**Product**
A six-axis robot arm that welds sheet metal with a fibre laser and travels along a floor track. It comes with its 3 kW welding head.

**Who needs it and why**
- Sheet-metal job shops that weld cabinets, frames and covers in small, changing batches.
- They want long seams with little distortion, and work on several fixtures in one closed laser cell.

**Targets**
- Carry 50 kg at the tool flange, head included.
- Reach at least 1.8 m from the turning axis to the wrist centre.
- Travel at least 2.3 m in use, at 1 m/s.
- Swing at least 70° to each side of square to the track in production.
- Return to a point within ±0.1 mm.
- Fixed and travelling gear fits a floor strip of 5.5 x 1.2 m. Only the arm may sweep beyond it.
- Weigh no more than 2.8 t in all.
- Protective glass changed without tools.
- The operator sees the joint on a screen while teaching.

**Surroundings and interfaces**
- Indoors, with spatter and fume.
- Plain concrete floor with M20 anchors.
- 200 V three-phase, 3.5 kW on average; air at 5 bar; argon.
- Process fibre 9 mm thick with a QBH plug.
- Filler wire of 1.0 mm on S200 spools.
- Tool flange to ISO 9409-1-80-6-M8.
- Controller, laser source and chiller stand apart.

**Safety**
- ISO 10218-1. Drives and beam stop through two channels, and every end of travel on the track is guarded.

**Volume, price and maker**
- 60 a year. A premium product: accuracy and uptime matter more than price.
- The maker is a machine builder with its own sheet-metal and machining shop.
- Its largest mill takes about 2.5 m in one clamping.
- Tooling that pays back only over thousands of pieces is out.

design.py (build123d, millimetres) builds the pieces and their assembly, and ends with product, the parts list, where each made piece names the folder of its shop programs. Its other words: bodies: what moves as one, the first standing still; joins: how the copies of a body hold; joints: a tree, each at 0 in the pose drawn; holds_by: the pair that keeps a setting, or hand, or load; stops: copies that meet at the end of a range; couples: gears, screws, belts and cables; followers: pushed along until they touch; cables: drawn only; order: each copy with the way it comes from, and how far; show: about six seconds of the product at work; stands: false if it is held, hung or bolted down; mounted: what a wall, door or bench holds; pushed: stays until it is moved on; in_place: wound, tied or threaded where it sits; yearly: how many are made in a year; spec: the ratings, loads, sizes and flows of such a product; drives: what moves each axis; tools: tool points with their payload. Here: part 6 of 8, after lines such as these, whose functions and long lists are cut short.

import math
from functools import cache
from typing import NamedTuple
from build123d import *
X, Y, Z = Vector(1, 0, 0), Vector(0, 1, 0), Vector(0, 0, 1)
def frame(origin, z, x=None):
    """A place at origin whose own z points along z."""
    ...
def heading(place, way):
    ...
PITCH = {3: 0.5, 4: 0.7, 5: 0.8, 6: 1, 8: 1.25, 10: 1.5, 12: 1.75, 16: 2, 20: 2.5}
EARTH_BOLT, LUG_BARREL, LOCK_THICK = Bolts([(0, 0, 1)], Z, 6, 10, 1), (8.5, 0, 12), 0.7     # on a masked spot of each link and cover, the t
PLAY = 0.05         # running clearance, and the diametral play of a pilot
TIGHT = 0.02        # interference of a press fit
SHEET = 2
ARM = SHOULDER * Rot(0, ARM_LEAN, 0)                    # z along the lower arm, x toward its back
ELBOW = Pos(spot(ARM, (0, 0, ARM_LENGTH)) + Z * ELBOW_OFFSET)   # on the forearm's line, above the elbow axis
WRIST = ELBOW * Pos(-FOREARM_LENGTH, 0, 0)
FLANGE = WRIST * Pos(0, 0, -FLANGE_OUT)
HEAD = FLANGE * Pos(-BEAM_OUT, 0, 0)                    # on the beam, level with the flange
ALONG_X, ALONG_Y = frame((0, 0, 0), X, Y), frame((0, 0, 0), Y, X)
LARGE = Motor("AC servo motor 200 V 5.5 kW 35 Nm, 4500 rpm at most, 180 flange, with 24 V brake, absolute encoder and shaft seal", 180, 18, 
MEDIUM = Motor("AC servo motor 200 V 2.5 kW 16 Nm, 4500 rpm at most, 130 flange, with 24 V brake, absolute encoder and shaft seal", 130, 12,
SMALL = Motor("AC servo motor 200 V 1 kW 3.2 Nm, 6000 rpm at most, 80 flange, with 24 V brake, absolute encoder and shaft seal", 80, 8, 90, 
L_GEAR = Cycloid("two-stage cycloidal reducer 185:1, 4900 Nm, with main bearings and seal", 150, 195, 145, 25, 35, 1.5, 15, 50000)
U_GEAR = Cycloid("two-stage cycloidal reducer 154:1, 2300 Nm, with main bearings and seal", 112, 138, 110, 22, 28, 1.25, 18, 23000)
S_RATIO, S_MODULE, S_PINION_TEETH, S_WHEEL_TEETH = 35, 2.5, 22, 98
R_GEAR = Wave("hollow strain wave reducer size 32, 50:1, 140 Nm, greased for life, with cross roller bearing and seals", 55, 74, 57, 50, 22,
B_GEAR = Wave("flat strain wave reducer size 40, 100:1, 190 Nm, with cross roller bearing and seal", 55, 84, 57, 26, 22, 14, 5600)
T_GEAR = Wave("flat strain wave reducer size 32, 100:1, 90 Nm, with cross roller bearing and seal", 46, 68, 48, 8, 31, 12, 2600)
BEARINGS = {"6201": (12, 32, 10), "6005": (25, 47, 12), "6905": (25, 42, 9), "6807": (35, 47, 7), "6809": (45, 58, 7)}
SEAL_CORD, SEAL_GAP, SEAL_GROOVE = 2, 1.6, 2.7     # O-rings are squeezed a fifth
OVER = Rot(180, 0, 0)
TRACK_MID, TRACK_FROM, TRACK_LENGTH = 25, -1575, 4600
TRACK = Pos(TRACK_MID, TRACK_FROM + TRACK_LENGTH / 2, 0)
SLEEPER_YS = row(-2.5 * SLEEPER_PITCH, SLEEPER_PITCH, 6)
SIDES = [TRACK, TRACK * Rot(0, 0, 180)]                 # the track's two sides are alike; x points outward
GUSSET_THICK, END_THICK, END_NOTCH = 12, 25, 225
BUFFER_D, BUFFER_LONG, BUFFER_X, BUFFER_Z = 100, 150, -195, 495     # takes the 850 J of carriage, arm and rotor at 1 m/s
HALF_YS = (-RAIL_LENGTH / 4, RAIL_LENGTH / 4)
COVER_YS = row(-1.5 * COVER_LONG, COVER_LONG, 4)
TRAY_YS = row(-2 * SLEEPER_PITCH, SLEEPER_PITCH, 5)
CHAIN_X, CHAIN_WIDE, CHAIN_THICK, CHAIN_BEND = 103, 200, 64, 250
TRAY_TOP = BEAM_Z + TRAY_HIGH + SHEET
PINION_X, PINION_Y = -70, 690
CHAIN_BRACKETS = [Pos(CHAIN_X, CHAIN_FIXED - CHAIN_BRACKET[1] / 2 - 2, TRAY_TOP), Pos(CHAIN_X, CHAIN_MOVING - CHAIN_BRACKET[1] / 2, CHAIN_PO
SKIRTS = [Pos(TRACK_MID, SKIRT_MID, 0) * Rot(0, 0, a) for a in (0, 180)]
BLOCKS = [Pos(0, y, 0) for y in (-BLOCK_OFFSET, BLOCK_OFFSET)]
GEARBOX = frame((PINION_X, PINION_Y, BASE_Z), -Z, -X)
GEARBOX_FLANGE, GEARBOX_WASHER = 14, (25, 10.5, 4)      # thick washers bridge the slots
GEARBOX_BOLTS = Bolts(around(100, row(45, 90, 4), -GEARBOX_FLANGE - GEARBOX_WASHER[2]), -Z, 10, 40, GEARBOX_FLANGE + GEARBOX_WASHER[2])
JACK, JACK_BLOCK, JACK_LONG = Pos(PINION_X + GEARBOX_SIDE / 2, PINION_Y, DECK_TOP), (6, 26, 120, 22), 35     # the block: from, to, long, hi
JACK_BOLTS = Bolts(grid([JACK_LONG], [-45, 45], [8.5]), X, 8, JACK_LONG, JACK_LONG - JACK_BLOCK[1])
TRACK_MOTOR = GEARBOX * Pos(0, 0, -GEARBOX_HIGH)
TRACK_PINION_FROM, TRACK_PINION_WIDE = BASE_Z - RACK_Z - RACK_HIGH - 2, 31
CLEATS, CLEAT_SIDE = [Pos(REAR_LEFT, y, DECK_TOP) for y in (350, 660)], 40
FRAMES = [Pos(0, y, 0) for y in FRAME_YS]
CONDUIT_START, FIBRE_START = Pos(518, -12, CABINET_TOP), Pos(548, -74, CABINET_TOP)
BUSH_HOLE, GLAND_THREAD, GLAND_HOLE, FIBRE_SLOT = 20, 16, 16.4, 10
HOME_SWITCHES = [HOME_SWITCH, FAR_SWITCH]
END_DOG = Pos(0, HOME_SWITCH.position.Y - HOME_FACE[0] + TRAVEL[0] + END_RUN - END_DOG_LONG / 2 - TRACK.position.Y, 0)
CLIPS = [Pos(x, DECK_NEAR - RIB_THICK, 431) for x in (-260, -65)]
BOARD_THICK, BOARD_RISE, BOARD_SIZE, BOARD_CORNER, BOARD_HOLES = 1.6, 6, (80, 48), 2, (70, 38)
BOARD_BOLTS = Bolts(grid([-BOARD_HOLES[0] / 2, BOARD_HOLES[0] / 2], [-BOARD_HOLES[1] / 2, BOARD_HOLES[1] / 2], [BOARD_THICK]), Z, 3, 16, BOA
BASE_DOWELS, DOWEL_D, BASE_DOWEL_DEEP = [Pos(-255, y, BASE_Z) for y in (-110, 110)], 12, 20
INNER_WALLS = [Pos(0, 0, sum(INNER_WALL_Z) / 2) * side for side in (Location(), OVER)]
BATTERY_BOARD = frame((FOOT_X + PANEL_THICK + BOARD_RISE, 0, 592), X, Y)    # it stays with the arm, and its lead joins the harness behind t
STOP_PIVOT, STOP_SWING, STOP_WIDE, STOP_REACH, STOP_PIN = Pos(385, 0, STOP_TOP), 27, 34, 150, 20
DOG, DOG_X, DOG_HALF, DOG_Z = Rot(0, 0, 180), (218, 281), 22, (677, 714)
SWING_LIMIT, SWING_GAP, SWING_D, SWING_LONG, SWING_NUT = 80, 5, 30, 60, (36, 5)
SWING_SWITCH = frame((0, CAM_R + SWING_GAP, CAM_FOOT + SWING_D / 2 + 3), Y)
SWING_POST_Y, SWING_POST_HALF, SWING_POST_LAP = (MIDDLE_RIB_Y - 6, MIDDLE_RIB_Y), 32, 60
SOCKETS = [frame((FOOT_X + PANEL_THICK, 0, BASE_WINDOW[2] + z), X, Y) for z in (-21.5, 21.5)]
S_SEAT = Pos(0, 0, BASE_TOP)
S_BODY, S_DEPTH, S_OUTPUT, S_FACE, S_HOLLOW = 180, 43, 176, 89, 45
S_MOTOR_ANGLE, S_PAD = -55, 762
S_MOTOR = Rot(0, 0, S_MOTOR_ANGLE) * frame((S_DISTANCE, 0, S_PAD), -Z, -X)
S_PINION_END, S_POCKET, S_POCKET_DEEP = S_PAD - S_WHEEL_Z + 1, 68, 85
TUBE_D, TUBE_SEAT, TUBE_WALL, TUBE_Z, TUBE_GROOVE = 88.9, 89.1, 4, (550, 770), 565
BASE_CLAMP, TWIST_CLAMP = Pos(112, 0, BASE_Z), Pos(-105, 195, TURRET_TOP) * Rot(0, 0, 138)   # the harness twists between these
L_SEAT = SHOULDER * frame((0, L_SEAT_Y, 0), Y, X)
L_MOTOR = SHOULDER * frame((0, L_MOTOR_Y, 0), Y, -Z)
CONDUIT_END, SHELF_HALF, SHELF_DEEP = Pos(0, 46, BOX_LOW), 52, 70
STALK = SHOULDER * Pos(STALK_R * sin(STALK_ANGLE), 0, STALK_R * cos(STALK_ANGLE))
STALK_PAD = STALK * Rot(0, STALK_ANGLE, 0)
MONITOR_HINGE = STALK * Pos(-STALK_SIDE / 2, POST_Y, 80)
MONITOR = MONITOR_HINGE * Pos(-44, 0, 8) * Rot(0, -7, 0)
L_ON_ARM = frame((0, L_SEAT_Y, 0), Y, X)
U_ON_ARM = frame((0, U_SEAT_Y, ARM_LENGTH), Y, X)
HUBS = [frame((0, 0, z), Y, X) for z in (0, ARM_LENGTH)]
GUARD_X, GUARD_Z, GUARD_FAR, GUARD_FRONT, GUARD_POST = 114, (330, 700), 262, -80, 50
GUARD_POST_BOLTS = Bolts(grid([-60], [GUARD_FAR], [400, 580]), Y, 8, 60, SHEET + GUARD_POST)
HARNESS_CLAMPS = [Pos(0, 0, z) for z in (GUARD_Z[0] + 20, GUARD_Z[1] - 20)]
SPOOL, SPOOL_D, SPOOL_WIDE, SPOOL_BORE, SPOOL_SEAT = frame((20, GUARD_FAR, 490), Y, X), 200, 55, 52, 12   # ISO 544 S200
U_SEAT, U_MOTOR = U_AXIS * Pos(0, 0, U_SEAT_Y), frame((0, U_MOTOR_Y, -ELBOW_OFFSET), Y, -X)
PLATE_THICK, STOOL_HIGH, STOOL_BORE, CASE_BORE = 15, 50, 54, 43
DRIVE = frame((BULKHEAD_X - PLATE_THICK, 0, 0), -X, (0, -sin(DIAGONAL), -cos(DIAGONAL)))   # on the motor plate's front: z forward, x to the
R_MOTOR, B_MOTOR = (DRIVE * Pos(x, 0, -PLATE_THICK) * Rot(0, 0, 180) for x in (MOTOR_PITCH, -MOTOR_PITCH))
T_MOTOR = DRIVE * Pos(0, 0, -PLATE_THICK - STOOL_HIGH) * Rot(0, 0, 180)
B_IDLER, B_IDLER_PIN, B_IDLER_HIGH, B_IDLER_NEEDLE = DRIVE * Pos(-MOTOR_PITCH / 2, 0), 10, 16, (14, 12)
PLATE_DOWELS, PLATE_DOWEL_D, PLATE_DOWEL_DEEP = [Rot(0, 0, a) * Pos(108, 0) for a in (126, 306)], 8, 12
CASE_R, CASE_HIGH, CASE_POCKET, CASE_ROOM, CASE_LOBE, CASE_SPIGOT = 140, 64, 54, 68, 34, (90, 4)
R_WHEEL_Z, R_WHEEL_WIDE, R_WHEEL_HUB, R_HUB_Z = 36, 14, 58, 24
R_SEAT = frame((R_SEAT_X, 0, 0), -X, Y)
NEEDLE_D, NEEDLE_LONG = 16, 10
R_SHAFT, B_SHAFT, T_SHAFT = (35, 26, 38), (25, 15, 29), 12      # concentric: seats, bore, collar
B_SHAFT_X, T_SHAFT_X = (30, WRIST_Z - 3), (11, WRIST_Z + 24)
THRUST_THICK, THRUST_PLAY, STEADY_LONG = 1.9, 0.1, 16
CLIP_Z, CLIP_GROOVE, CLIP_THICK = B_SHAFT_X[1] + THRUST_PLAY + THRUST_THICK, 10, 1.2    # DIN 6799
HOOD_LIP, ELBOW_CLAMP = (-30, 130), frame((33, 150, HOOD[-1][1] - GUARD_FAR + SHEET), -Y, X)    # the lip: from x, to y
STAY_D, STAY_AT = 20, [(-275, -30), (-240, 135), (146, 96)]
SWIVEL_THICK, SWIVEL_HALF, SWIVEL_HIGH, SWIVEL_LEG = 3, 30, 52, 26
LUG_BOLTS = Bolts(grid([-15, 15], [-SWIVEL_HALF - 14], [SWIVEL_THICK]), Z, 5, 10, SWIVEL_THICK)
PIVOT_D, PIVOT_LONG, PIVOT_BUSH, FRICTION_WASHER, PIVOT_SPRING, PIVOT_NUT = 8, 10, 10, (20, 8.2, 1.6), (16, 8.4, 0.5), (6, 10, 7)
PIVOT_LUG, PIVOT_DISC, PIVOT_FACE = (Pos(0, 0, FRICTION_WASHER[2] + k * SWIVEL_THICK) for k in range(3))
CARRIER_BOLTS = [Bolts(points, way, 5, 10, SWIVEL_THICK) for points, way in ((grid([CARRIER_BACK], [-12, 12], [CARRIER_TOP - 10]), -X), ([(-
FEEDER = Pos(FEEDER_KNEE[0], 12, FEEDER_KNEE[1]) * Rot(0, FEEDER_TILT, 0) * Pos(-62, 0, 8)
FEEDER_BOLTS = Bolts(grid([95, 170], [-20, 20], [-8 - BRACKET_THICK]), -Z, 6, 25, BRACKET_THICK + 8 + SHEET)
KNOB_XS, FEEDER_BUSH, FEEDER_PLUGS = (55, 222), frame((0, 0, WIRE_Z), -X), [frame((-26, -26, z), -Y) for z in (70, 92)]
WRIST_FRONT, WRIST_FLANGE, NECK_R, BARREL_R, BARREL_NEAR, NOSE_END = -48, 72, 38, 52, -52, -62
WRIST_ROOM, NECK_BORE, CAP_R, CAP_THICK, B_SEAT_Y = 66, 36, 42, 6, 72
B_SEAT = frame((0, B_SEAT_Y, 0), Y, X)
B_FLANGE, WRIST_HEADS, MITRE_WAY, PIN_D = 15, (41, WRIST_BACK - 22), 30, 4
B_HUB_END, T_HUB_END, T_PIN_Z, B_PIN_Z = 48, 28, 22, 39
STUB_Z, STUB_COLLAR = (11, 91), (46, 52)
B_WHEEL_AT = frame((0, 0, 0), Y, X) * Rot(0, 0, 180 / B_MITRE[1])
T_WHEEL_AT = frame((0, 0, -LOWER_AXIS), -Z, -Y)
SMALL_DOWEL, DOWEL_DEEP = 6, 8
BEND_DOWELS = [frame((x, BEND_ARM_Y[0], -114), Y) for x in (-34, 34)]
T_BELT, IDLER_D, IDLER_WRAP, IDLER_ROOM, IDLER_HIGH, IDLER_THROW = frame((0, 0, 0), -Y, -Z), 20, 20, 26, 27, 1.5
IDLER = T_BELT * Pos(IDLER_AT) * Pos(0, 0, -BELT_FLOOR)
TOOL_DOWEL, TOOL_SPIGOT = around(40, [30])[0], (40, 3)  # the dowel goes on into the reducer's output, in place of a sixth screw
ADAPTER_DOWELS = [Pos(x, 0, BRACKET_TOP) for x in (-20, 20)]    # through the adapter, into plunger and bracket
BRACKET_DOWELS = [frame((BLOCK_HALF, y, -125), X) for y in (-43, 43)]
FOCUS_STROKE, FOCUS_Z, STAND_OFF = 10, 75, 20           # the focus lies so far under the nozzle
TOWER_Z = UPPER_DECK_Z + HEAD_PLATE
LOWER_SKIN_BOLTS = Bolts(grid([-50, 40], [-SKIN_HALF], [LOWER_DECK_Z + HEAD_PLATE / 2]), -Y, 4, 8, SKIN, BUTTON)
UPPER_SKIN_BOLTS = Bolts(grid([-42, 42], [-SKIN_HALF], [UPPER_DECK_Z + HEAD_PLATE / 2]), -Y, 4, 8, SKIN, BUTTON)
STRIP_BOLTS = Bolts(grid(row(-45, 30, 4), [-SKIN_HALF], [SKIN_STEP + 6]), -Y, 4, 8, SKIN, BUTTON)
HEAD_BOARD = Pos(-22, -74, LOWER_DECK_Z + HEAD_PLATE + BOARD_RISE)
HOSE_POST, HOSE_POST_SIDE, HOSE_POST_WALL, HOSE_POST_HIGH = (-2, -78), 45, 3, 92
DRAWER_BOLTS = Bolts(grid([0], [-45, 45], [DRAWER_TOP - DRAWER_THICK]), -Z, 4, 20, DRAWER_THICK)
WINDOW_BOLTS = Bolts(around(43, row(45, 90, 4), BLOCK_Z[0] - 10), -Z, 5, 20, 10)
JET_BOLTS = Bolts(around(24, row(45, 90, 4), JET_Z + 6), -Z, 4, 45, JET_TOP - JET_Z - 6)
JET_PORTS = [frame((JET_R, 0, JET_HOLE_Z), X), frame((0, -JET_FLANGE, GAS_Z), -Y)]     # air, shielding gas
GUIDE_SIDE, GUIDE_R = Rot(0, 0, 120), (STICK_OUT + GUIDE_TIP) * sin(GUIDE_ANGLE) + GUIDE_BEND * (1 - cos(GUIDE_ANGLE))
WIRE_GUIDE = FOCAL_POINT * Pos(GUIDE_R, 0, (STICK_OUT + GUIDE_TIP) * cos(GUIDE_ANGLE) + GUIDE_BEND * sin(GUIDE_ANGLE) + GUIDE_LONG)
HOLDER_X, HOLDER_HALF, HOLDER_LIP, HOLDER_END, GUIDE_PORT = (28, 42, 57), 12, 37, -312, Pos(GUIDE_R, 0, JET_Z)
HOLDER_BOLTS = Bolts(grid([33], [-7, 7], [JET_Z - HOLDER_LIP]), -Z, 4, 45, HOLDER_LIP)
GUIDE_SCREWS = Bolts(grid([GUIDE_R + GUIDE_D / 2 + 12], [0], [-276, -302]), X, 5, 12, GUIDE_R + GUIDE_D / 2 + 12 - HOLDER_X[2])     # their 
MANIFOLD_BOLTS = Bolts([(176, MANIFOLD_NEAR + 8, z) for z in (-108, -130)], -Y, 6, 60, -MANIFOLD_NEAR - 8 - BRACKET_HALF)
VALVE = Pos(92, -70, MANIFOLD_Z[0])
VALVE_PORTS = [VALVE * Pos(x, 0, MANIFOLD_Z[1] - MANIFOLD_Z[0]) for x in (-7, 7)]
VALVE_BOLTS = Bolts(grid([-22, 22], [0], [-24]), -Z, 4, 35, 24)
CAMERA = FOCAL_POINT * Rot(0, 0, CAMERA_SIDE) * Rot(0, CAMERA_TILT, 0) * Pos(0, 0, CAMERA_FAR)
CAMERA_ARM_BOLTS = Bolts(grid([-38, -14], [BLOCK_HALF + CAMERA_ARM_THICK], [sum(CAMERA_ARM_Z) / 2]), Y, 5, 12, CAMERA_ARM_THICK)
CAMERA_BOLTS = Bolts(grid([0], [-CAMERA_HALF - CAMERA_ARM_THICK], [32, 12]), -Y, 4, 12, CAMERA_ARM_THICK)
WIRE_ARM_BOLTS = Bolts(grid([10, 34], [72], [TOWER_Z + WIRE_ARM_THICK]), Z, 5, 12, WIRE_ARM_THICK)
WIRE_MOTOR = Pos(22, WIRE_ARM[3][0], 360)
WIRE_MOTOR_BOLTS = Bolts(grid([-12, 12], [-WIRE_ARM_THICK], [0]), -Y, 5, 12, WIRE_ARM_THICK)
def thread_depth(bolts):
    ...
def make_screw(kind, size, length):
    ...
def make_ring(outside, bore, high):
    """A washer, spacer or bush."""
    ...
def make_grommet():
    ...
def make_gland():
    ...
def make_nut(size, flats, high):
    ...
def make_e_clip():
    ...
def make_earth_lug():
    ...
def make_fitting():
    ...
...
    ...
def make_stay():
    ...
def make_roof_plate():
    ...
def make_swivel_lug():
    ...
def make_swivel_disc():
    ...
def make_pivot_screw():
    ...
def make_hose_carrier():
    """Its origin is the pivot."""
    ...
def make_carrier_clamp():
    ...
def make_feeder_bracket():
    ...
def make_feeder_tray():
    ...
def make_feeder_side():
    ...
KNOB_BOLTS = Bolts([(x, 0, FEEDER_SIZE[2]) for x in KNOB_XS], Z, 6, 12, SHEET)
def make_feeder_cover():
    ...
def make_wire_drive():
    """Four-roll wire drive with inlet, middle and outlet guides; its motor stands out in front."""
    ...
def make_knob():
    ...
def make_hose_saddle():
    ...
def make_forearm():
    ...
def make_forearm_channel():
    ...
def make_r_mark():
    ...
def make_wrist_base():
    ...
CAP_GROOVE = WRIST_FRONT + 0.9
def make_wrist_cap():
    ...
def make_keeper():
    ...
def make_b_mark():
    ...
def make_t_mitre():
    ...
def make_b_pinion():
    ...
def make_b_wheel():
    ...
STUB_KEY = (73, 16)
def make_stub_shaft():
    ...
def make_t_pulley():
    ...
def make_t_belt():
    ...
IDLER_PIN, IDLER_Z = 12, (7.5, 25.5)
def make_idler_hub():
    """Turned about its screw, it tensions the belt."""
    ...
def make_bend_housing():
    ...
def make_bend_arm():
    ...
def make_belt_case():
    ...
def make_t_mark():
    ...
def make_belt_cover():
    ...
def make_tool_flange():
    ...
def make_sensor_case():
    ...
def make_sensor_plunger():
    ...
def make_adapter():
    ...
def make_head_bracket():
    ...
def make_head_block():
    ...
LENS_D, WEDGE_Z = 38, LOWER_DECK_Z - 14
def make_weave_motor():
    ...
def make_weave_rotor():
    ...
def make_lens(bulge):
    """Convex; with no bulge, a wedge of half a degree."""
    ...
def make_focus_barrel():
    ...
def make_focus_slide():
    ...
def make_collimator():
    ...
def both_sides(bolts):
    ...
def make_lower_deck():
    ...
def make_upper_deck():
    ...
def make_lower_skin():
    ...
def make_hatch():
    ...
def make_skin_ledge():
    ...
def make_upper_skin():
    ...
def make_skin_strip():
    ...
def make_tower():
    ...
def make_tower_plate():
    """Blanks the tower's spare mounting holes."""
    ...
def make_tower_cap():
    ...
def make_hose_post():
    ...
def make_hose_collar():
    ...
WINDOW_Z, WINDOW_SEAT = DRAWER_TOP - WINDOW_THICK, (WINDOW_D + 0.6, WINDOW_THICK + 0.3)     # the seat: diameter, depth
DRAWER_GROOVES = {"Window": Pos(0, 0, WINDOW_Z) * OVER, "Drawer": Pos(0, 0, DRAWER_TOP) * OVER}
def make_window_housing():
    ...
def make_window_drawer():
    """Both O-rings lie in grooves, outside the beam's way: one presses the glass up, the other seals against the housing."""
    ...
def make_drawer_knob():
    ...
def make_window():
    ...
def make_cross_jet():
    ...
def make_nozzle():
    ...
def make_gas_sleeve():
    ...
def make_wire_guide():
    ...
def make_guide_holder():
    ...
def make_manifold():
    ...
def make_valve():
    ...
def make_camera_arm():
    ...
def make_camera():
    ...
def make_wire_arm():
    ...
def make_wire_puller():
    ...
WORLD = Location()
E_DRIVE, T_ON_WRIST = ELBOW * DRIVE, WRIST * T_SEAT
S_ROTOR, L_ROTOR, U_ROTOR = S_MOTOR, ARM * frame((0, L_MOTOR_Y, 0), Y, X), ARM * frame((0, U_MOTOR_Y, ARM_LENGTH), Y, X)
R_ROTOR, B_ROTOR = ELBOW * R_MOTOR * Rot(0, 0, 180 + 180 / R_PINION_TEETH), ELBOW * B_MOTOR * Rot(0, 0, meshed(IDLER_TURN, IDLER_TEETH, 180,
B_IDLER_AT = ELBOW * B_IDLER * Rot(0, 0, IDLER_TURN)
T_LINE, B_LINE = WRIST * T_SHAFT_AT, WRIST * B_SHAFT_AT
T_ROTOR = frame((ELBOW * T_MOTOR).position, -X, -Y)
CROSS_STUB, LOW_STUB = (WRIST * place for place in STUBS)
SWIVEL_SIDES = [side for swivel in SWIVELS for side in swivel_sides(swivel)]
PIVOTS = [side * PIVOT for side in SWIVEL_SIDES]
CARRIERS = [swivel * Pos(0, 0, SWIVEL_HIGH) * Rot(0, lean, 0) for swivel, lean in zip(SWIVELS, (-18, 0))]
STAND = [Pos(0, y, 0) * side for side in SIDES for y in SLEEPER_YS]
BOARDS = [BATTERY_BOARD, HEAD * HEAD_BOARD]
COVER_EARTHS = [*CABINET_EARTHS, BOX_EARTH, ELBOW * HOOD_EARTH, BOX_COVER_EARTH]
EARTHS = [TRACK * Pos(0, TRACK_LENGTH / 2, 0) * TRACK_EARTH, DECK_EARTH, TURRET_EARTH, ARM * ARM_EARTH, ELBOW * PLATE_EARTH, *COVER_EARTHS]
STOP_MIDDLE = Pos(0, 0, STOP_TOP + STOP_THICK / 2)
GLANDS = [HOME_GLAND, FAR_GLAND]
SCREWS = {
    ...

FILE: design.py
    "Head board screw": [BOARD_BOLTS.at(HEAD * HEAD_BOARD)],
    "Skin screw": [bolts.at(HEAD) for bolts in both_sides(LOWER_SKIN_BOLTS) + both_sides(UPPER_SKIN_BOLTS) + both_sides(STRIP_BOLTS)],
    "Head lug screw": [LUG_BOLTS.at(*SWIVEL_SIDES[2:]), *[bolts.at(CARRIERS[1]) for bolts in CARRIER_BOLTS]],
    "Window screw": [WINDOW_BOLTS.at(HEAD)],
    "Jet screw": [JET_BOLTS.at(HEAD), HOLDER_BOLTS.at(HEAD * GUIDE_SIDE)],
    "Manifold screw": [MANIFOLD_BOLTS.at(HEAD)],
    "Valve screw": [VALVE_BOLTS.at(HEAD * VALVE)],
    "Camera arm screw": [CAMERA_ARM_BOLTS.at(HEAD)],
    "Camera screw": [CAMERA_BOLTS.at(HEAD * CAMERA)],
    "Wire arm screw": [WIRE_ARM_BOLTS.at(HEAD), GUIDE_SCREWS.at(HEAD * GUIDE_SIDE)],
    "Wire puller screw": [WIRE_MOTOR_BOLTS.at(HEAD * WIRE_MOTOR)],
}


def screws(name):
    return [place * make_screw(bolts.kind, bolts.size, bolts.length) for bolts in SCREWS[name] for place in bolts.places()]


def nuts_of(*names):
    return [place * OVER for name in names for bolts in SCREWS[name] for place in bolts.places(bolts.grip)]


def across(place, z, length):
    return place * frame((-length / 2, 0, z), X)


SEAL_AT = Pos(0, 0, SEAL_GAP / 2)
STUB_BEARINGS = [stub * Pos(0, 0, z) for stub in (CROSS_STUB, LOW_STUB) for z in (STUB_COLLAR[0] - BEARINGS["6201"][2], STUB_COLLAR[1])]
T_MITRES = [T_LINE, CROSS_STUB, LOW_STUB, WRIST * T_WHEEL_AT]
PLACES = {
    "Floor pad": STAND,
    "Gusset": STAND,
    "Sleeper": [TRACK * Pos(0, y, 0) for y in SLEEPER_YS],
    "Beam": SIDES,
    "Track end": [TRACK * Pos(0, y, 0) for y in (-TRACK_LENGTH / 2 - END_THICK, TRACK_LENGTH / 2)],
    "Buffer": [TRACK * frame((BUFFER_X, -side * TRACK_LENGTH / 2, BUFFER_Z), Y * side) for side in (1, -1)],
    "Rail": SIDES,
    "Rail ledge": [side * Pos(0, y, 0) for side in SIDES for y in HALF_YS],
    "Rack ledge": [TRACK * Pos(0, y, 0) for y in HALF_YS],
    "Home switch": HOME_SWITCHES,
    "Block shim": [skirt * place for skirt in SKIRTS for place in BLOCKS],
    "Cleat": CLEATS,
    "Inner wall": INNER_WALLS,
    "Swing switch nut": [frame((0, y, SWING_SWITCH.position.Z), way) for y, way in zip(SWING_POST_Y, (-Y, Y))],
    "Gearbox washer": GEARBOX_BOLTS.at(GEARBOX).places(GEARBOX_WASHER[2]),
    "Jack nut": JACK_BOLTS.at(JACK).places(JACK_BOLTS.grip),
    "Stop block": [STOP_MIDDLE * side for side in (WORLD, OVER)],
    "Stop buffer": [STOP_MIDDLE * side * STOP_MIDDLE.inverse() * STOP_FACE for side in (WORLD, OVER)],
    "Earth lug": [place * Pos(0, 0, LOCK_THICK) for place in EARTHS],
    "Earth lock washer": EARTHS,
    "Earth nut": [place * Pos(0, 0, -SHEET) * OVER for place in COVER_EARTHS],
    "Gland": GLANDS,
    "Gland nut": [place * Pos(0, 0, -SHEET) * OVER for place in GLANDS],
    "Guard post": GUARD_POST_BOLTS.at(ARM).places(GUARD_POST_BOLTS.grip),
    "Plate dowel": [E_DRIVE * place * Pos(0, 0, PLATE_DOWEL_DEEP - 40.5) for place in PLATE_DOWELS],
    "Bend dowel": [WRIST * place * Pos(0, 0, 0.5 - DOWEL_DEEP) for place in BEND_DOWELS],
    "Adapter dowel": [FLANGE * place * Pos(0, 0, 1 - DOWEL_DEEP) for place in ADAPTER_DOWELS],
    "Bracket dowel": [HEAD * place * Pos(0, 0, 0.5 - DOWEL_DEEP) for place in BRACKET_DOWELS],
    "Wrist motor seal": [ELBOW * place * OVER * SEAL_AT for place in (R_MOTOR, B_MOTOR, T_MOTOR, T_MOTOR * Pos(0, 0, STOOL_HIGH))],
    "T thrust washer": [T_LINE * Pos(0, 0, z) for z in (T_HUB_END, CLIP_Z - THRUST_THICK)],
    "Fitting": [HEAD * place for place in (*JET_PORTS, *VALVE_PORTS, GUIDE_SIDE * GUIDE_PORT)],
    "Drawer knob": DRAWER_BOLTS.at(HEAD).places(),
    "Skin strip": [HEAD * Rot(0, 0, a) for a in (0, 180)],
    "Guide block": [skirt * place for skirt in SKIRTS for place in BLOCKS],
    "Beam cover": [side * Pos(0, y, 0) for side in SIDES for y in COVER_YS],
    "Chain tray": [TRACK * Pos(0, y, 0) for y in TRAY_YS],
    "Chain trough": [Pos(CHAIN_X, TRACK.position.Y + y, TRAY_TOP) for y in TRAY_YS[3:]],
    "Chain bracket": CHAIN_BRACKETS,
    "Drag chain": CHAIN_BRACKETS,
    "Skirt": SKIRTS,
    "Cabinet frame": FRAMES,
    "Hem stay": FRAMES[:2],
    "Cable clip": CLIPS,
    "Conduit flange": [CONDUIT_START, CONDUIT_END],
    "Cabinet nut": nuts_of("Cabinet conduit screw", "Turret conduit screw"),
    "Guard nut": nuts_of("Spool hub screw"),
    "Hatch nut": nuts_of("Hatch screw"),
    "Grommet": [FIBRE_START, ELBOW * FEEDER * FEEDER_BUSH],
    "Harness clamp": [*[ARM * place for place in HARNESS_CLAMPS], ELBOW * ELBOW_CLAMP],
    "Base dowel": [place * Pos(0, 0, -24) for place in BASE_DOWELS],
    "Pivot screw": PIVOTS,
    "Pivot bush": [pivot * PIVOT_LUG for pivot in PIVOTS],
    "Friction washer": [pivot * place for pivot in PIVOTS for place in (WORLD, PIVOT_FACE)],
    "Pivot spring": [pivot * PIVOT_FACE * Pos(0, 0, FRICTION_WASHER[2]) for pivot in PIVOTS],
    "Pivot nut": [pivot * Pos(0, 0, -SWIVEL_THICK) * OVER for pivot in PIVOTS],
    "Battery board spacer": BOARD_BOLTS.at(BOARDS[0]).places(BOARD_BOLTS.grip),
    "Head board spacer": BOARD_BOLTS.at(BOARDS[1]).places(BOARD_BOLTS.grip),
    "Socket": SOCKETS,
    "L planet": [ARM * L_ON_ARM * place for place in cranks(L_GEAR)],
    "U planet": [ARM * U_ON_ARM * place for place in cranks(U_GEAR)],
    "Stay": [ELBOW * Pos(0, y, z) for y, z in STAY_AT],
    "Swivel lug": SWIVEL_SIDES,
    "Swivel disc": [pivot * PIVOT_DISC for pivot in PIVOTS],
    "Hose carrier": CARRIERS,
    "Carrier clamp": CARRIERS,
    "Feeder spacer": FEEDER_BOLTS.at(ELBOW * FEEDER).places(FEEDER_BOLTS.grip - SHEET),
    "Knob": KNOB_BOLTS.at(ELBOW * FEEDER).places(),
    "Needle bearing": [B_LINE * Pos(0, 0, z) for z in (B_SHAFT_X[0], B_SHAFT_X[1] - NEEDLE_LONG)],
    "Stub shaft": [CROSS_STUB, LOW_STUB],
    "Stub bearing inner": STUB_BEARINGS,
    "Stub bearing outer": STUB_BEARINGS,
    "Stub key": [stub * Pos(0, 0, STUB_KEY[0]) for stub in (CROSS_STUB, LOW_STUB)],
    "T pulley": [CROSS_STUB, LOW_STUB],
    "Pulley washer": [stub * Pos(0, 0, STUB_Z[1] + 0.5) for stub in (CROSS_STUB, LOW_STUB)],
    "T mitre": T_MITRES,
    "T pin": [across(place, T_PIN_Z, 22) for place in T_MITRES],
}
R_BEARING, B_BACK_BEARING = E_DRIVE * Pos(0, 0, CASE_POCKET), E_DRIVE * Pos(0, 0, R_HUB_Z)
B_FRONT_BEARING, NOSE_BEARING = B_LINE * Pos(0, 0, B_HUB_END), WRIST * ALONG_Y * Pos(0, 0, NOSE_END)


def copies(name, shape):
    return [place * shape for place in PLACES[name]]


if __name__ == "__main__":
    assembly = Compound(children=[
        *copies("Floor pad", make_floor_pad()),  # Floor pad
        *copies("Sleeper", make_sleeper()),  # Sleeper
        *copies("Beam", make_beam()),  # Beam
        *copies("Gusset", make_gusset()),  # Gusset
        *copies("Track end", make_track_end()),  # Track end
        *copies("Rack ledge", make_rack_ledge()),  # Rack ledge
        TRACK * make_rack(),  # Rack-1
        *copies("Rail", make_rail()),  # Rail
        *copies("Rail ledge", make_rail_ledge()),  # Rail ledge
        SIDES[0] * END_DOG * make_end_dog(),  # End dog-1
        SIDES[1] * END_DOG * make_far_dog(),  # Far dog-1
        *copies("Earth lug", make_earth_lug()),  # Earth lug
        *copies("Earth lock washer", make_ring(11, 6.4, LOCK_THICK)),  # Earth lock washer
        *copies("Earth nut", make_earth_nut()),  # Earth nut
        *copies("Beam cover", make_beam_cover()),  # Beam cover
        *copies("Chain tray", make_chain_tray()),  # Chain tray
        *copies("Chain trough", make_chain_trough()),  # Chain trough
        *copies("Chain bracket", make_chain_bracket()),  # Chain bracket
        *copies("Drag chain", make_chain_end()),  # Drag chain
        *copies("Buffer", make_buffer()),  # Buffer
        *copies("Guide block", make_guide_block()),  # Guide block
        WORLD * make_deck(),  # Deck-1
        *copies("Skirt", make_skirt()),  # Skirt
        *copies("Block shim", make_block_shim()),  # Block shim
        Pos(PINION_X, PINION_Y) * make_near_pinion_guard(),  # Near pinion guard-1
        Pos(PINION_X, PINION_Y) * make_far_pinion_guard(),  # Far pinion guard-1
        Pos(PINION_X, PINION_Y) * make_pinion_pan(),  # Pinion pan-1
        *copies("Cleat", make_cleat()),  # Cleat
        JACK * make_jack_block(),  # Jack block-1
        *copies("Jack nut", make_nut(JACK_BOLTS.size, 13, 6.8)),  # Jack nut
        *copies("Gearbox washer", make_ring(*GEARBOX_WASHER)),  # Gearbox washer
        WORLD * make_end_rib(),  # End rib-1
        WORLD * make_middle_rib(),  # Middle rib-1
        WORLD * make_far_rib(),  # Far rib-1
        *copies("Cabinet frame", make_cabinet_frame()),  # Cabinet frame
        *copies("Hem stay", make_hem_stay()),  # Hem stay
        VENT_FRAME * make_vent_frame(),  # Vent frame-1
        WORLD * make_vent_panel(),  # Vent panel-1
        WORLD * make_front_cabinet(),  # Front cabinet-1
        WORLD * make_conduit_plate(),  # Conduit plate-1
        *copies("Inner wall", make_inner_wall()),  # Inner wall
        WORLD * make_cover_post(),  # Cover post-1
        *copies("Cabinet nut", make_clinch_nut()),  # Cabinet nut
        WORLD * make_rear_cabinet_wall(),  # Rear cabinet wall-1
        WORLD * make_rear_cabinet_back(),  # Rear cabinet back-1
        WORLD * make_rear_cabinet_top(),  # Rear cabinet top-1
        WORLD * make_rear_cabinet_hood(),  # Rear cabinet hood-1
        WORLD * make_rear_cabinet_side(),  # Rear cabinet side-1
        WORLD * make_rear_cabinet_cheek(),  # Rear cabinet cheek-1
        WORLD * make_rear_cabinet_lid(),  # Rear cabinet lid-1
        *copies("Grommet", make_grommet()),  # Grommet
        *copies("Gland", make_gland()),  # Gland
        *copies("Gland nut", make_nut(GLAND_THREAD, 24, 8)),  # Gland nut
        BASE_CLAMP * make_base_clamp(),  # Base clamp-1
        TWIST_CLAMP * make_twist_clamp(),  # Twist clamp-1
        *copies("Base dowel", make_pin(DOWEL_D, 40)),  # Base dowel
        *copies("Conduit flange", make_conduit_flange()),  # Conduit flange
        CONDUIT_END * make_conduit_elbow(),  # Conduit elbow-1
        *copies("Home switch", make_home_switch()),  # Home switch
        SWING_SWITCH * make_swing_switch(),  # Swing switch-1
        *copies("Swing switch nut", make_nut(SWING_D, *SWING_NUT)),  # Swing switch nut
        WORLD * make_switch_post(),  # Switch post-1
        *copies("Cable clip", make_cable_clip()),  # Cable clip
        BATTERY_BOARD * make_battery_board(),  # Battery board-1
        *copies("Battery board spacer", make_ring(6, 3.2, BOARD_RISE)),  # Battery board spacer
        GEARBOX * make_gearbox_case(),  # Gearbox-1
        GEARBOX * make_gearbox_output(),  # Gearbox output-1
        GEARBOX * make_gearbox_input(),  # Gearbox input-1

        GEARBOX * make_track_pinion(),  # Track pinion-1
        GEARBOX * Pos(0, 0, TRACK_PINION_FROM + TRACK_PINION_WIDE) * make_ring(42, 11, WASHER_THICK),  # Track pinion washer-1
        TRACK_MOTOR * make_stator(MEDIUM),  # Track motor-1
        TRACK_MOTOR * make_rotor(MEDIUM),  # Track rotor-1
        WORLD * make_base(),  # Base-1
        WORLD * make_connector_panel(),  # Connector panel-1
        WORLD * make_stop_shelf(),  # Stop shelf-1
        *copies("Stop block", make_stop_block()),  # Stop block
        *copies("Stop buffer", make_stop_buffer()),  # Stop buffer
        STOP_PIVOT * Pos(0, 0, STOP_PLAY) * Rot(0, 0, STOP_SWING) * make_stop_lever(),  # Stop lever-1
        STOP_PIVOT * make_stop_pivot(),  # Stop pivot-1
        DOG * make_stop_dog(),  # Stop dog-1
        *copies("Socket", make_socket()),  # Socket
        S_SEAT * SEAL_AT * make_o_ring("S"),  # S seal-1
        S_SEAT * make_s_case(),  # S reducer-1
        S_SEAT * make_s_carrier(),  # S carrier-1
        S_SEAT * Rot(0, 0, S_MOTOR_ANGLE + 180 / S_WHEEL_TEETH) * make_s_wheel(),  # S wheel-1
        WORLD * make_turret(),  # Turret-1
        WORLD * make_harness_tube(),  # Harness tube-1
        Pos(0, 0, TUBE_GROOVE + SEAL_GROOVE / 2) * make_o_ring("Tube"),  # Tube seal-1
        S_SEAT * Pos(0, 0, S_FACE) * OVER * SEAL_AT * make_o_ring("S hub"),  # S hub seal-1
        S_MOTOR * OVER * SEAL_AT * make_o_ring("S motor"),  # S motor seal-1
        S_MOTOR * make_stator(LARGE),  # S motor-1
        S_ROTOR * make_rotor(LARGE),  # S rotor-1
        S_ROTOR * make_s_pinion(),  # S pinion-1
        S_ROTOR * Pos(0, 0, S_PINION_END) * make_ring(38, 9, WASHER_THICK),  # S pinion washer-1
        L_SEAT * SEAL_AT * make_o_ring("L"),  # L seal-1
        L_SEAT * make_cycloid_case(L_GEAR),  # L reducer-1
        ARM * L_ON_ARM * make_cycloid_carrier(L_GEAR),  # L carrier-1
        *copies("L planet", make_planet(L_GEAR)),  # L planet
        L_SEAT * Pos(0, 0, L_GEAR.face) * OVER * SEAL_AT * make_o_ring("L hub"),  # L hub seal-1
        L_MOTOR * OVER * SEAL_AT * make_o_ring("L motor"),  # L motor seal-1
        L_MOTOR * make_stator(LARGE),  # L motor-1
        L_ROTOR * make_rotor(LARGE),  # L rotor-1
        L_ROTOR * make_sun(L_GEAR),  # L sun-1
        WORLD * make_box_rail(),  # Box rail-1
        WORLD * make_turret_box_wall(),  # Turret box wall-1
        WORLD * make_turret_box_hood(),  # Turret box hood-1
        WORLD * make_turret_box_lid(),  # Turret box lid-1
        WORLD * make_turret_box_back(),  # Turret box back-1
        WORLD * make_junction_box(),  # Junction box-1
        WORLD * make_junction_lid(),  # Junction lid-1
        WORLD * make_junction_rail(),  # Junction rail-1
        WORLD * make_conduit_shelf(),  # Conduit shelf-1
        STALK_PAD * make_stalk_foot(),  # Stalk foot-1
        STALK * make_stalk(),  # Stalk-1
        STALK * make_stalk_cap(),  # Stalk cap-1
        STALK * make_monitor_post(),  # Monitor post-1
        MONITOR_HINGE * make_monitor_mount(),  # Monitor mount-1
        MONITOR * make_monitor(),  # Monitor-1
        MONITOR * make_screen(),  # Screen-1
        ARM * make_lower_arm(),  # Lower arm-1
        ARM * HUBS[0] * make_shoulder_cover(),  # Shoulder cover-1
        ARM * HUBS[1] * make_elbow_cover(),  # Elbow cover-1
        ARM * make_cable_guard(),  # Cable guard-1
        *copies("Guard post", make_ring(14, 8.4, GUARD_POST)),  # Guard post
        *copies("Guard nut", make_clinch_nut()),  # Guard nut
        *copies("Harness clamp", make_harness_clamp()),  # Harness clamp
        ARM * SPOOL * make_spool_hub(),  # Spool hub-1
        ARM * SPOOL * Pos(0, 0, SPOOL_SEAT) * make_spool(),  # Wire spool-1
        ARM * SPOOL * SPOOL_CAP.places()[0] * make_spool_cap(),  # Spool cap-1
        ELBOW * U_SEAT * SEAL_AT * make_o_ring("U"),  # U seal-1
        ELBOW * U_SEAT * make_cycloid_case(U_GEAR),  # U reducer-1
        ARM * U_ON_ARM * make_cycloid_carrier(U_GEAR),  # U carrier-1
        *copies("U planet", make_planet(U_GEAR)),  # U planet
        ELBOW * make_elbow_housing(),  # Elbow housing-1
        ELBOW * U_SEAT * Pos(0, 0, U_GEAR.face) * OVER * SEAL_AT * make_o_ring("U hub"),  # U hub seal-1
        ELBOW * U_MOTOR * OVER * SEAL_AT * make_o_ring("U motor"),  # U motor seal-1
        ELBOW * U_MOTOR * make_stator(MEDIUM),  # U motor-1
        U_ROTOR * make_rotor(MEDIUM),  # U rotor-1
        U_ROTOR * make_sun(U_GEAR),  # U sun-1
        ELBOW * make_motor_plate(),  # Motor plate-1
        E_DRIVE * make_drive_case(),  # Drive case-1
        E_DRIVE * SEAL_AT * make_case_seal(),  # Case seal-1
        *copies("Wrist motor seal", make_o_ring("Wrist motor")),  # Wrist motor seal
        *copies("Plate dowel", make_pin(PLATE_DOWEL_D, 40)),  # Plate dowel
        ELBOW * T_MOTOR * make_motor_stool(),  # Motor stool-1
        ELBOW * R_MOTOR * make_stator(SMALL),  # R motor-1
        R_ROTOR * make_rotor(SMALL),  # R rotor-1
        R_ROTOR * make_r_pinion(),  # R pinion-1
        E_DRIVE * make_r_wheel(),  # R wheel-1
        E_DRIVE * make_r_shaft(),  # R shaft-1
        E_DRIVE * Pos(0, 0, R_KEYS[0][0]) * make_key(R_SHAFT[0], R_KEYS[0][1]),  # R back key-1
        E_DRIVE * Pos(0, 0, R_KEYS[1][0]) * make_key(R_SHAFT[0], R_KEYS[1][1]),  # R front key-1
        R_BEARING * make_bearing_ring("6807", True),  # R bearing inner-1
        R_BEARING * make_bearing_ring("6807", False),  # R bearing outer-1
        ELBOW * B_MOTOR * make_stator(SMALL),  # B motor-1
        B_ROTOR * make_rotor(SMALL),  # B rotor-1
        B_ROTOR * make_b_motor_gear(),  # B motor gear-1
        B_ROTOR * Pos(0, 0, B_MOTOR_GEAR_Z[2]) * make_ring(28, 6.6, B_MOTOR_WASHER),  # B motor gear washer-1
        B_IDLER_AT * make_b_idler(),  # B idler-1
        B_IDLER_AT * Pos(0, 0, (sum(B_IDLER_Z) - B_IDLER_NEEDLE[1]) / 2) * make_ring(B_IDLER_NEEDLE[0] + TIGHT, B_IDLER_PIN + TIGHT, B_IDLER_NEEDLE[1]),  # B idler bearing-1
        B_IDLER_AT * make_ring(24, B_IDLER_PIN + 0.1, B_IDLER_WASHER),  # B idler washer-1
        B_IDLER_AT * make_b_idler_pin(),  # B idler pin-1
        B_LINE * make_b_shaft_gear(),  # B shaft gear-1
        B_LINE * make_b_shaft(),  # B shaft-1
        B_LINE * Pos(0, 0, B_KEYS[0][0]) * make_key(B_SHAFT[0], B_KEYS[0][1]),  # B front key-1
        B_LINE * Pos(0, 0, B_KEYS[1][0]) * make_key(B_SHAFT[0], B_KEYS[1][1]),  # B back key-1
        B_BACK_BEARING * make_bearing_ring("6905", True),  # B back bearing inner-1
        B_BACK_BEARING * make_bearing_ring("6905", False),  # B back bearing outer-1
        B_FRONT_BEARING * make_bearing_ring("6005", True),  # B front bearing inner-1
        B_FRONT_BEARING * make_bearing_ring("6005", False),  # B front bearing outer-1
        B_LINE * make_b_pinion(),  # B pinion-1
        *copies("Needle bearing", make_ring(NEEDLE_D + 0.03, T_SHAFT + PLAY, NEEDLE_LONG)),  # Needle bearing
        B_LINE * Pos(0, 0, (sum(B_SHAFT_X) - STEADY_LONG) / 2) * make_ring(B_SHAFT[1] - PLAY, T_SHAFT + 2 * PLAY, STEADY_LONG),  # Steady bush-1
        ELBOW * T_MOTOR * make_stator(SMALL),  # T motor-1
        T_ROTOR * make_rotor(SMALL),  # T rotor-1
        T_ROTOR * make_coupling(),  # Coupling-1
        T_LINE * make_t_shaft(),  # T shaft-1
        T_LINE * Pos(0, 0, T_KEY[0]) * make_key(T_SHAFT, T_KEY[1]),  # T key-1
        *copies("T thrust washer", make_ring(22, T_SHAFT + 0.2, THRUST_THICK)),  # T thrust washer
        T_LINE * Pos(0, 0, CLIP_Z + PLAY / 2) * make_e_clip(),  # T clip-1
        ELBOW * make_forearm(),  # Forearm-1
        ELBOW * make_forearm_channel(),  # Forearm channel-1
        ELBOW * make_r_mark(),  # R mark-1
        ELBOW * make_hose_saddle(),  # Hose saddle-1
        *copies("Stay", make_stay()),  # Stay
        ELBOW * make_hoop(),  # Hoop-1
        ELBOW * make_elbow_box(),  # Elbow box-1
        ELBOW * make_elbow_box_rim(),  # Elbow box rim-1
        ELBOW * make_roof_plate(),  # Roof plate-1
        *copies("Swivel lug", make_swivel_lug()),  # Swivel lug
        *copies("Swivel disc", make_swivel_disc()),  # Swivel disc
        *copies("Hose carrier", make_hose_carrier()),  # Hose carrier
        *copies("Carrier clamp", make_carrier_clamp()),  # Carrier clamp
        *copies("Pivot bush", make_ring(PIVOT_BUSH, PIVOT_D, 2 * SWIVEL_THICK)),  # Pivot bush
        *copies("Friction washer", make_ring(*FRICTION_WASHER)),  # Friction washer
        *copies("Pivot spring", make_ring(*PIVOT_SPRING)),  # Pivot spring
        *copies("Pivot nut", make_nut(*PIVOT_NUT)),  # Pivot nut
        ELBOW * make_feeder_bracket(),  # Feeder bracket-1
        *copies("Feeder spacer", make_ring(14, 6.4, 8)),  # Feeder spacer
        ELBOW * FEEDER * make_feeder_tray(),  # Feeder tray-1
        ELBOW * FEEDER * make_feeder_side(),  # Feeder side-1
        ELBOW * FEEDER * make_feeder_cover(),  # Feeder cover-1
        ELBOW * FEEDER * make_wire_drive(),  # Wire drive-1
        *copies("Knob", make_knob()),  # Knob
        ELBOW * R_SEAT * SEAL_AT * make_o_ring("R"),  # R seal-1
        ELBOW * R_SEAT * make_wave_case(R_GEAR),  # R reducer-1
        ELBOW * R_SEAT * make_wave_output(R_GEAR),  # R output-1
        frame((ELBOW * R_SEAT).position, -X, heading(DRIVE, X)) * make_wave_input(R_GEAR),  # R input-1
        WRIST * make_wrist_base(),  # Wrist base-1
        WRIST * ALONG_X * make_wrist_cap(),  # Wrist cap-1
        WRIST * ALONG_X * Pos(0, 0, CAP_GROOVE + SEAL_GROOVE / 2) * make_o_ring("Cap"),  # Cap seal-1
        WRIST * make_keeper(),  # Keeper-1
        WRIST * make_b_mark(),  # B mark-1
        WRIST * B_SEAT * SEAL_AT * make_o_ring("B"),  # B seal-1
        WRIST * B_SEAT * make_wave_case(B_GEAR),  # B reducer-1
        WRIST * B_SEAT * make_wave_output(B_GEAR),  # B output-1
        WRIST * B_WHEEL_AT * Pos(0, 0, B_SEAT_Y) * make_wave_input(B_GEAR),  # B input-1
        WRIST * B_WHEEL_AT * make_b_wheel(),  # B wheel-1
        across(WRIST * B_WHEEL_AT, B_PIN_Z, 30) * make_pin(PIN_D + 2 * TIGHT, 30),  # B pin-1
        *copies("T mitre", make_t_mitre()),  # T mitre
        *copies("T pin", make_pin(PIN_D + 2 * TIGHT, 22)),  # T pin
        *copies("Stub shaft", make_stub_shaft()),  # Stub shaft
        *copies("Stub key", make_key(T_SHAFT, STUB_KEY[1])),  # Stub key
        *copies("Stub bearing inner", make_bearing_ring("6201", True)),  # Stub bearing inner
        *copies("Stub bearing outer", make_bearing_ring("6201", False)),  # Stub bearing outer
        *copies("T pulley", make_t_pulley()),  # T pulley
        *copies("Pulley washer", make_ring(18, 5.3, 1.5)),  # Pulley washer
        WRIST * T_BELT * make_t_belt(),  # T belt-1
        WRIST * IDLER * make_idler_hub(),  # Idler hub-1
        WRIST * IDLER * Pos(0, 0, IDLER_Z[0]) * make_ring(IDLER_D, IDLER_PIN + PLAY, IDLER_Z[1] - IDLER_Z[0]),  # Idler roller-1
        NOSE_BEARING * make_bearing_ring("6809", True),  # Nose bearing inner-1
        NOSE_BEARING * make_bearing_ring("6809", False),  # Nose bearing outer-1
        WRIST * make_bend_arm(),  # Bend arm-1
        WRIST * make_bend_housing(),  # Bend housing-1
        *copies("Bend dowel", make_pin(SMALL_DOWEL, 16)),  # Bend dowel
        WRIST * make_belt_case(),  # Belt case-1
        WRIST * make_belt_cover(),  # Belt cover-1
        WRIST * make_t_mark(),  # T mark-1
        T_ON_WRIST * SEAL_AT * make_o_ring("T"),  # T seal-1
        T_ON_WRIST * make_wave_case(T_GEAR),  # T reducer-1
        T_ON_WRIST * make_wave_output(T_GEAR),  # T output-1
        frame(T_ON_WRIST.position, -Z, -Y) * make_wave_input(T_GEAR),  # T input-1
        FLANGE * make_tool_flange(),  # Tool flange-1
        FLANGE * Pos(TOOL_DOWEL) * Pos(0, 0, -8) * make_pin(8, 28),  # Tool dowel-1
        FLANGE * make_sensor_case(),  # Sensor case-1
        FLANGE * make_sensor_plunger(),  # Sensor plunger-1
        FLANGE * make_adapter(),  # Adapter-1
        *copies("Adapter dowel", make_pin(SMALL_DOWEL, 28)),  # Adapter dowel
        *copies("Bracket dowel", make_pin(SMALL_DOWEL, 16)),  # Bracket dowel
        HEAD * make_head_bracket(),  # Head bracket-1
        HEAD * make_head_block(),  # Head block-1
        HEAD * make_weave_motor(),  # Weave motor-1
        HEAD * make_weave_rotor(),  # Weave rotor-1
        HEAD * Pos(0, 0, WEDGE_Z) * make_lens(0),  # Wedge-1
        HEAD * make_lower_deck(),  # Lower deck-1
        HEAD * make_focus_barrel(),  # Focus barrel-1
        HEAD * make_focus_slide(),  # Focus slide-1
        HEAD * Pos(0, 0, FOCUS_Z + 10) * make_lens(1),  # Focus lens-1
        HEAD * HEAD_BOARD * make_head_board(),  # Head board-1
        *copies("Head board spacer", make_ring(6, 3.2, BOARD_RISE)),  # Head board spacer
        HEAD * make_upper_deck(),  # Upper deck-1
        HEAD * make_collimator(),  # Collimator-1
        HEAD * make_tower(),  # Tower-1
        HEAD * make_tower_plate(),  # Tower plate-1
        HEAD * make_tower_cap(),  # Tower cap-1
        HEAD * make_hose_post(),  # Hose post-1
        HEAD * Pos(*HOSE_POST, TOWER_Z + HOSE_POST_HIGH) * make_hose_collar(),  # Hose collar-1
        HEAD * make_lower_skin(),  # Lower skin-1
        HEAD * make_skin_ledge(),  # Skin ledge-1
        HEAD * make_hatch(),  # Hatch-1
        *copies("Hatch nut", make_clinch_nut()),  # Hatch nut
        HEAD * make_upper_skin(),  # Upper skin-1
        *copies("Skin strip", make_skin_strip()),  # Skin strip
        HEAD * make_window_housing(),  # Window housing-1
        HEAD * make_window_drawer(),  # Window drawer-1
        *copies("Drawer knob", make_drawer_knob()),  # Drawer knob
        HEAD * Pos(0, 0, WINDOW_Z) * make_window(),  # Window-1
        HEAD * DRAWER_GROOVES["Window"] * SEAL_AT * make_o_ring("Window"),  # Window seal-1
        HEAD * DRAWER_GROOVES["Drawer"] * SEAL_AT * make_o_ring("Drawer"),  # Drawer seal-1
        HEAD * make_cross_jet(),  # Cross jet-1
        HEAD * make_nozzle(),  # Nozzle-1
        HEAD * make_gas_sleeve(),  # Gas sleeve-1
        HEAD * GUIDE_SIDE * WIRE_GUIDE * make_wire_guide(),  # Wire guide-1
        HEAD * GUIDE_SIDE * make_guide_holder(),  # Guide holder-1
        *copies("Fitting", make_fitting()),  # Fitting
        HEAD * make_manifold(),  # Manifold-1
        HEAD * VALVE * make_valve(),  # Valve-1
        HEAD * make_camera_arm(),  # Camera arm-1
        HEAD * CAMERA * make_camera(),  # Camera-1
        HEAD * make_wire_arm(),  # Wire arm-1
        HEAD * WIRE_MOTOR * make_wire_puller(),  # Wire puller-1
        *screws("Level screw"),  # Level screw
        *screws("Rack screw"),  # Rack screw
        *screws("End dog screw"),  # End dog screw
        *screws("Tray screw"),  # Tray screw
        *screws("Rail screw"),  # Rail screw
        *screws("Beam cover screw"),  # Beam cover screw
        *screws("Block screw"),  # Block screw
        *screws("Gearbox screw"),  # Gearbox screw
        *screws("Track motor screw"),  # Track motor screw
        *screws("Battery board screw"),  # Battery board screw
        *screws("Home switch screw"),  # Home switch screw
        *screws("Vent screw"),  # Vent screw
        *screws("Front cabinet screw"),  # Front cabinet screw
        *screws("Rear cabinet screw"),  # Rear cabinet screw
        *screws("Cabinet conduit screw"),  # Cabinet conduit screw
        *screws("Base clamp screw"),  # Base clamp screw
        *screws("Base bolt"),  # Base bolt
        *screws("Panel screw"),  # Panel screw
        *screws("Socket screw"),  # Socket screw
        *screws("S case screw"),  # S case screw
        *screws("Earth screw"),  # Earth screw
        *screws("B pinion screw"),  # B pinion screw
        *screws("B gear screw"),  # B gear screw
        *screws("Track pinion screw"),  # Track pinion screw
        *screws("S pinion screw"),  # S pinion screw
        *screws("L sun screw"),  # L sun screw
        *screws("U sun screw"),  # U sun screw
        *screws("R set screw"),  # R set screw
        *screws("B motor gear screw"),  # B motor gear screw
        *screws("T set screw"),  # T set screw
        *screws("S output screw"),  # S output screw
        *screws("S motor screw"),  # S motor screw
        *screws("S grease plug"),  # S grease plug
        *screws("Stop dog screw"),  # Stop dog screw
        *screws("Turret clamp screw"),  # Turret clamp screw
        *screws("L case screw"),  # L case screw
        *screws("L motor screw"),  # L motor screw
        *screws("L grease plug"),  # L grease plug
        *screws("Box rail screw"),  # Box rail screw
        *screws("Turret box screw"),  # Turret box screw
        *screws("Turret conduit screw"),  # Turret conduit screw
        *screws("Stalk screw"),  # Stalk screw
        *screws("Mount screw"),  # Mount screw
        *screws("Monitor screw"),  # Monitor screw
        *screws("L output screw"),  # L output screw
        *screws("Hub cover screw"),  # Hub cover screw
        *screws("Guard screw"),  # Guard screw
        *screws("Guard post screw"),  # Guard post screw
        *screws("Harness clamp screw"),  # Harness clamp screw
        *screws("Spool hub screw"),  # Spool hub screw
        *screws("U output screw"),  # U output screw
        *screws("U case screw"),  # U case screw
        *screws("U motor screw"),  # U motor screw
        *screws("U grease plug"),  # U grease plug
        *screws("Drive case screw"),  # Drive case screw
        *screws("Access plug"),  # Access plug
        *screws("Drain plug"),  # Drain plug
        *screws("Motor plate screw"),  # Motor plate screw
        *screws("Wrist motor screw"),  # Wrist motor screw
        *screws("T motor screw"),  # T motor screw
        *screws("Forearm screw"),  # Forearm screw
        *screws("Channel screw"),  # Channel screw
        *screws("Saddle screw"),  # Saddle screw
        *screws("Stay front screw"),  # Stay front screw
        *screws("Stay back screw"),  # Stay back screw
        *screws("Elbow box screw"),  # Elbow box screw
        *screws("Roof screw"),  # Roof screw
        *screws("Roof lug screw"),  # Roof lug screw
        *copies("Pivot screw", make_pivot_screw()),  # Pivot screw
        *screws("Feeder bracket screw"),  # Feeder bracket screw
        *screws("Feeder screw"),  # Feeder screw
        *screws("Feeder cover screw"),  # Feeder cover screw
        *screws("R case screw"),  # R case screw
        *screws("R output screw"),  # R output screw
        *screws("Cap screw"),  # Cap screw
        *screws("Cap grease plug"),  # Cap grease plug
        *screws("Bend grease plug"),  # Bend grease plug
        *screws("Keeper screw"),  # Keeper screw
        *screws("B mark screw"),  # B mark screw
        *screws("B case screw"),  # B case screw
        *screws("B output screw"),  # B output screw
        *screws("Bend arm screw"),  # Bend arm screw
        *screws("Belt case screw"),  # Belt case screw
        *screws("Belt cover screw"),  # Belt cover screw
        *screws("Idler screw"),  # Idler screw
        *screws("T case screw"),  # T case screw
        *screws("Pulley screw"),  # Pulley screw
        *screws("T output screw"),  # T output screw
        *screws("Sensor screw"),  # Sensor screw
        *screws("Adapter screw"),  # Adapter screw
        *screws("Bracket top screw"),  # Bracket top screw
        *screws("Bracket front screw"),  # Bracket front screw
        *screws("Weave screw"),  # Weave screw
        *screws("Focus screw"),  # Focus screw
        *screws("Collimator screw"),  # Collimator screw
        *screws("Tower screw"),  # Tower screw
        *screws("Head board screw"),  # Head board screw
        *screws("Skin screw"),  # Skin screw
        *screws("Tower plate screw"),  # Tower plate screw
        *screws("Hatch screw"),  # Hatch screw
        *screws("Head lug screw"),  # Head lug screw
        *screws("Window screw"),  # Window screw
        *screws("Jet screw"),  # Jet screw
        *screws("Manifold screw"),  # Manifold screw
        *screws("Valve screw"),  # Valve screw
        *screws("Camera arm screw"),  # Camera arm screw
        *screws("Camera screw"),  # Camera screw
        *screws("Wire arm screw"),  # Wire arm screw
        *screws("Wire puller screw"),  # Wire puller screw
    ])


# ================================================================ the product's lists
def every(*names):
    """The copies of these pieces; a name with its number stands for itself."""
    count = {name: len(places) for name, places in PLACES.items()} | {name: sum(len(b.points) for b in sets) for name, sets in SCREWS.items()}
    return [copy for name in names for copy in ([name] if name[-1].isdigit() else [f"{name}-{k + 1}" for k in range(count.get(name, 1))])]


def numbered(name, start, end):
    return [f"{name}-{k}" for k in range(start, end + 1)]


def made(name, material, finish, **more):
    return {name: {"folder": name.lower().replace(" ", "_"), "material": material, "finish": finish, **more}}


def bought(name, what, finish=None, grams=None, *bolts, **more):
    words = {"finish": finish, "grams": grams, "threads": [t for b in bolts for t in threads(b)]}
    return {name: {"bought": what, **{word: value for word, value in words.items() if value}, **more}}


def threads(bolts, male=False, depth=None):
    return [{"male": male, "d": bolts.size, "pitch": PITCH[bolts.size], "from": tuple(p.position), "to": tuple(p.position - bolts.way * (depth or thread_depth(bolts)))} for p in bolts.places(bolts.grip)]


def motor_pieces(axis, motor):
    return bought(f"{axis} motor", motor.name, "black paint", round(0.8 * motor.grams)) | bought(f"{axis} rotor", motor.name, "steel", round(0.2 * motor.grams), shaft_thread(motor))


def cycloid_pieces(axis, gear, case_bolts, out_bolts):
    return (bought(f"{axis} reducer", gear.name, "blackened steel", round(0.3 * gear.grams), *case_bolts) | bought(f"{axis} carrier", gear.name, "steel", round(0.61 * gear.grams), out_bolts)
            | bought(f"{axis} planet", gear.name, "steel", round(0.03 * gear.grams)) | bought(f"{axis} sun", f"input gear m{gear.module} z{gear.sun}, case-hardened, bored and keyed", "steel", material="case-hardening steel 16MnCr5"))


def wave_pieces(axis, gear, out_bolts):
    return (bought(f"{axis} reducer", gear.name, RED, round(0.33 * gear.grams)) | bought(f"{axis} output", gear.name, RED, round(0.6 * gear.grams), out_bolts)
            | bought(f"{axis} input", gear.name, "steel", round(0.07 * gear.grams)))


def bearing_pieces(name, number):
    what = "ball bearing {} 2RS, {} x {} x {}".format(number, *BEARINGS[number])
    return bought(f"{name} inner", what, "steel", material="bearing steel 100Cr6") | bought(f"{name} outer", what, "steel", material="bearing steel 100Cr6")


def joined(how, one, *others):
    return [[every(one)[0], copy, how] for copy in every(*others)]


def hinge(name, on, moves, place, way=Z, span=None, **more):
    return {"name": name, "type": "hinge", "on": on, "moves": moves, "at": tuple(place.position), "axis": tuple(heading(place, way)), **({"range": span} if span else {}), **more}


def couple(follows, drive, ratio, one, other, **more):
    return {"follows": follows, "drive": drive, **({"ratio": ratio} if ratio else {}), "between": every(one, other), **more}


def drive(joint, rated, peak, speed, axis=None, **more):
    return {"joint": joint, "by": every(f"{axis or joint} motor", f"{axis or joint} rotor"), "rated": rated, "peak": peak, "speed": speed, "brake": True, **more}


def put(way, travel, *names):
    return [{"put": [name for name in names if name[0] == "@"] or every(*names), "from": tuple(way), "travel": travel}]


def first(*names):
    return [{"put": every(*names)}]


def group(name, *steps):
    return [{"group": name, "steps": [step for some in steps for step in some]}]


def in_sets(name, *sets):
    """The copies in these sets of a screw that serves in several places."""
    counts = [len(bolts.points) for bolts in SCREWS[name]]
    return [copy for k in sets for copy in numbered(name, sum(counts[:k]) + 1, sum(counts[:k + 1]))]


def fasten_sets(name, *sets):
    """A step for each set of screws, from the side of their heads."""
    return [step for k in sets for step in put(SCREWS[name][k].way, SCREWS[name][k].length + 3, *in_sets(name, k))]
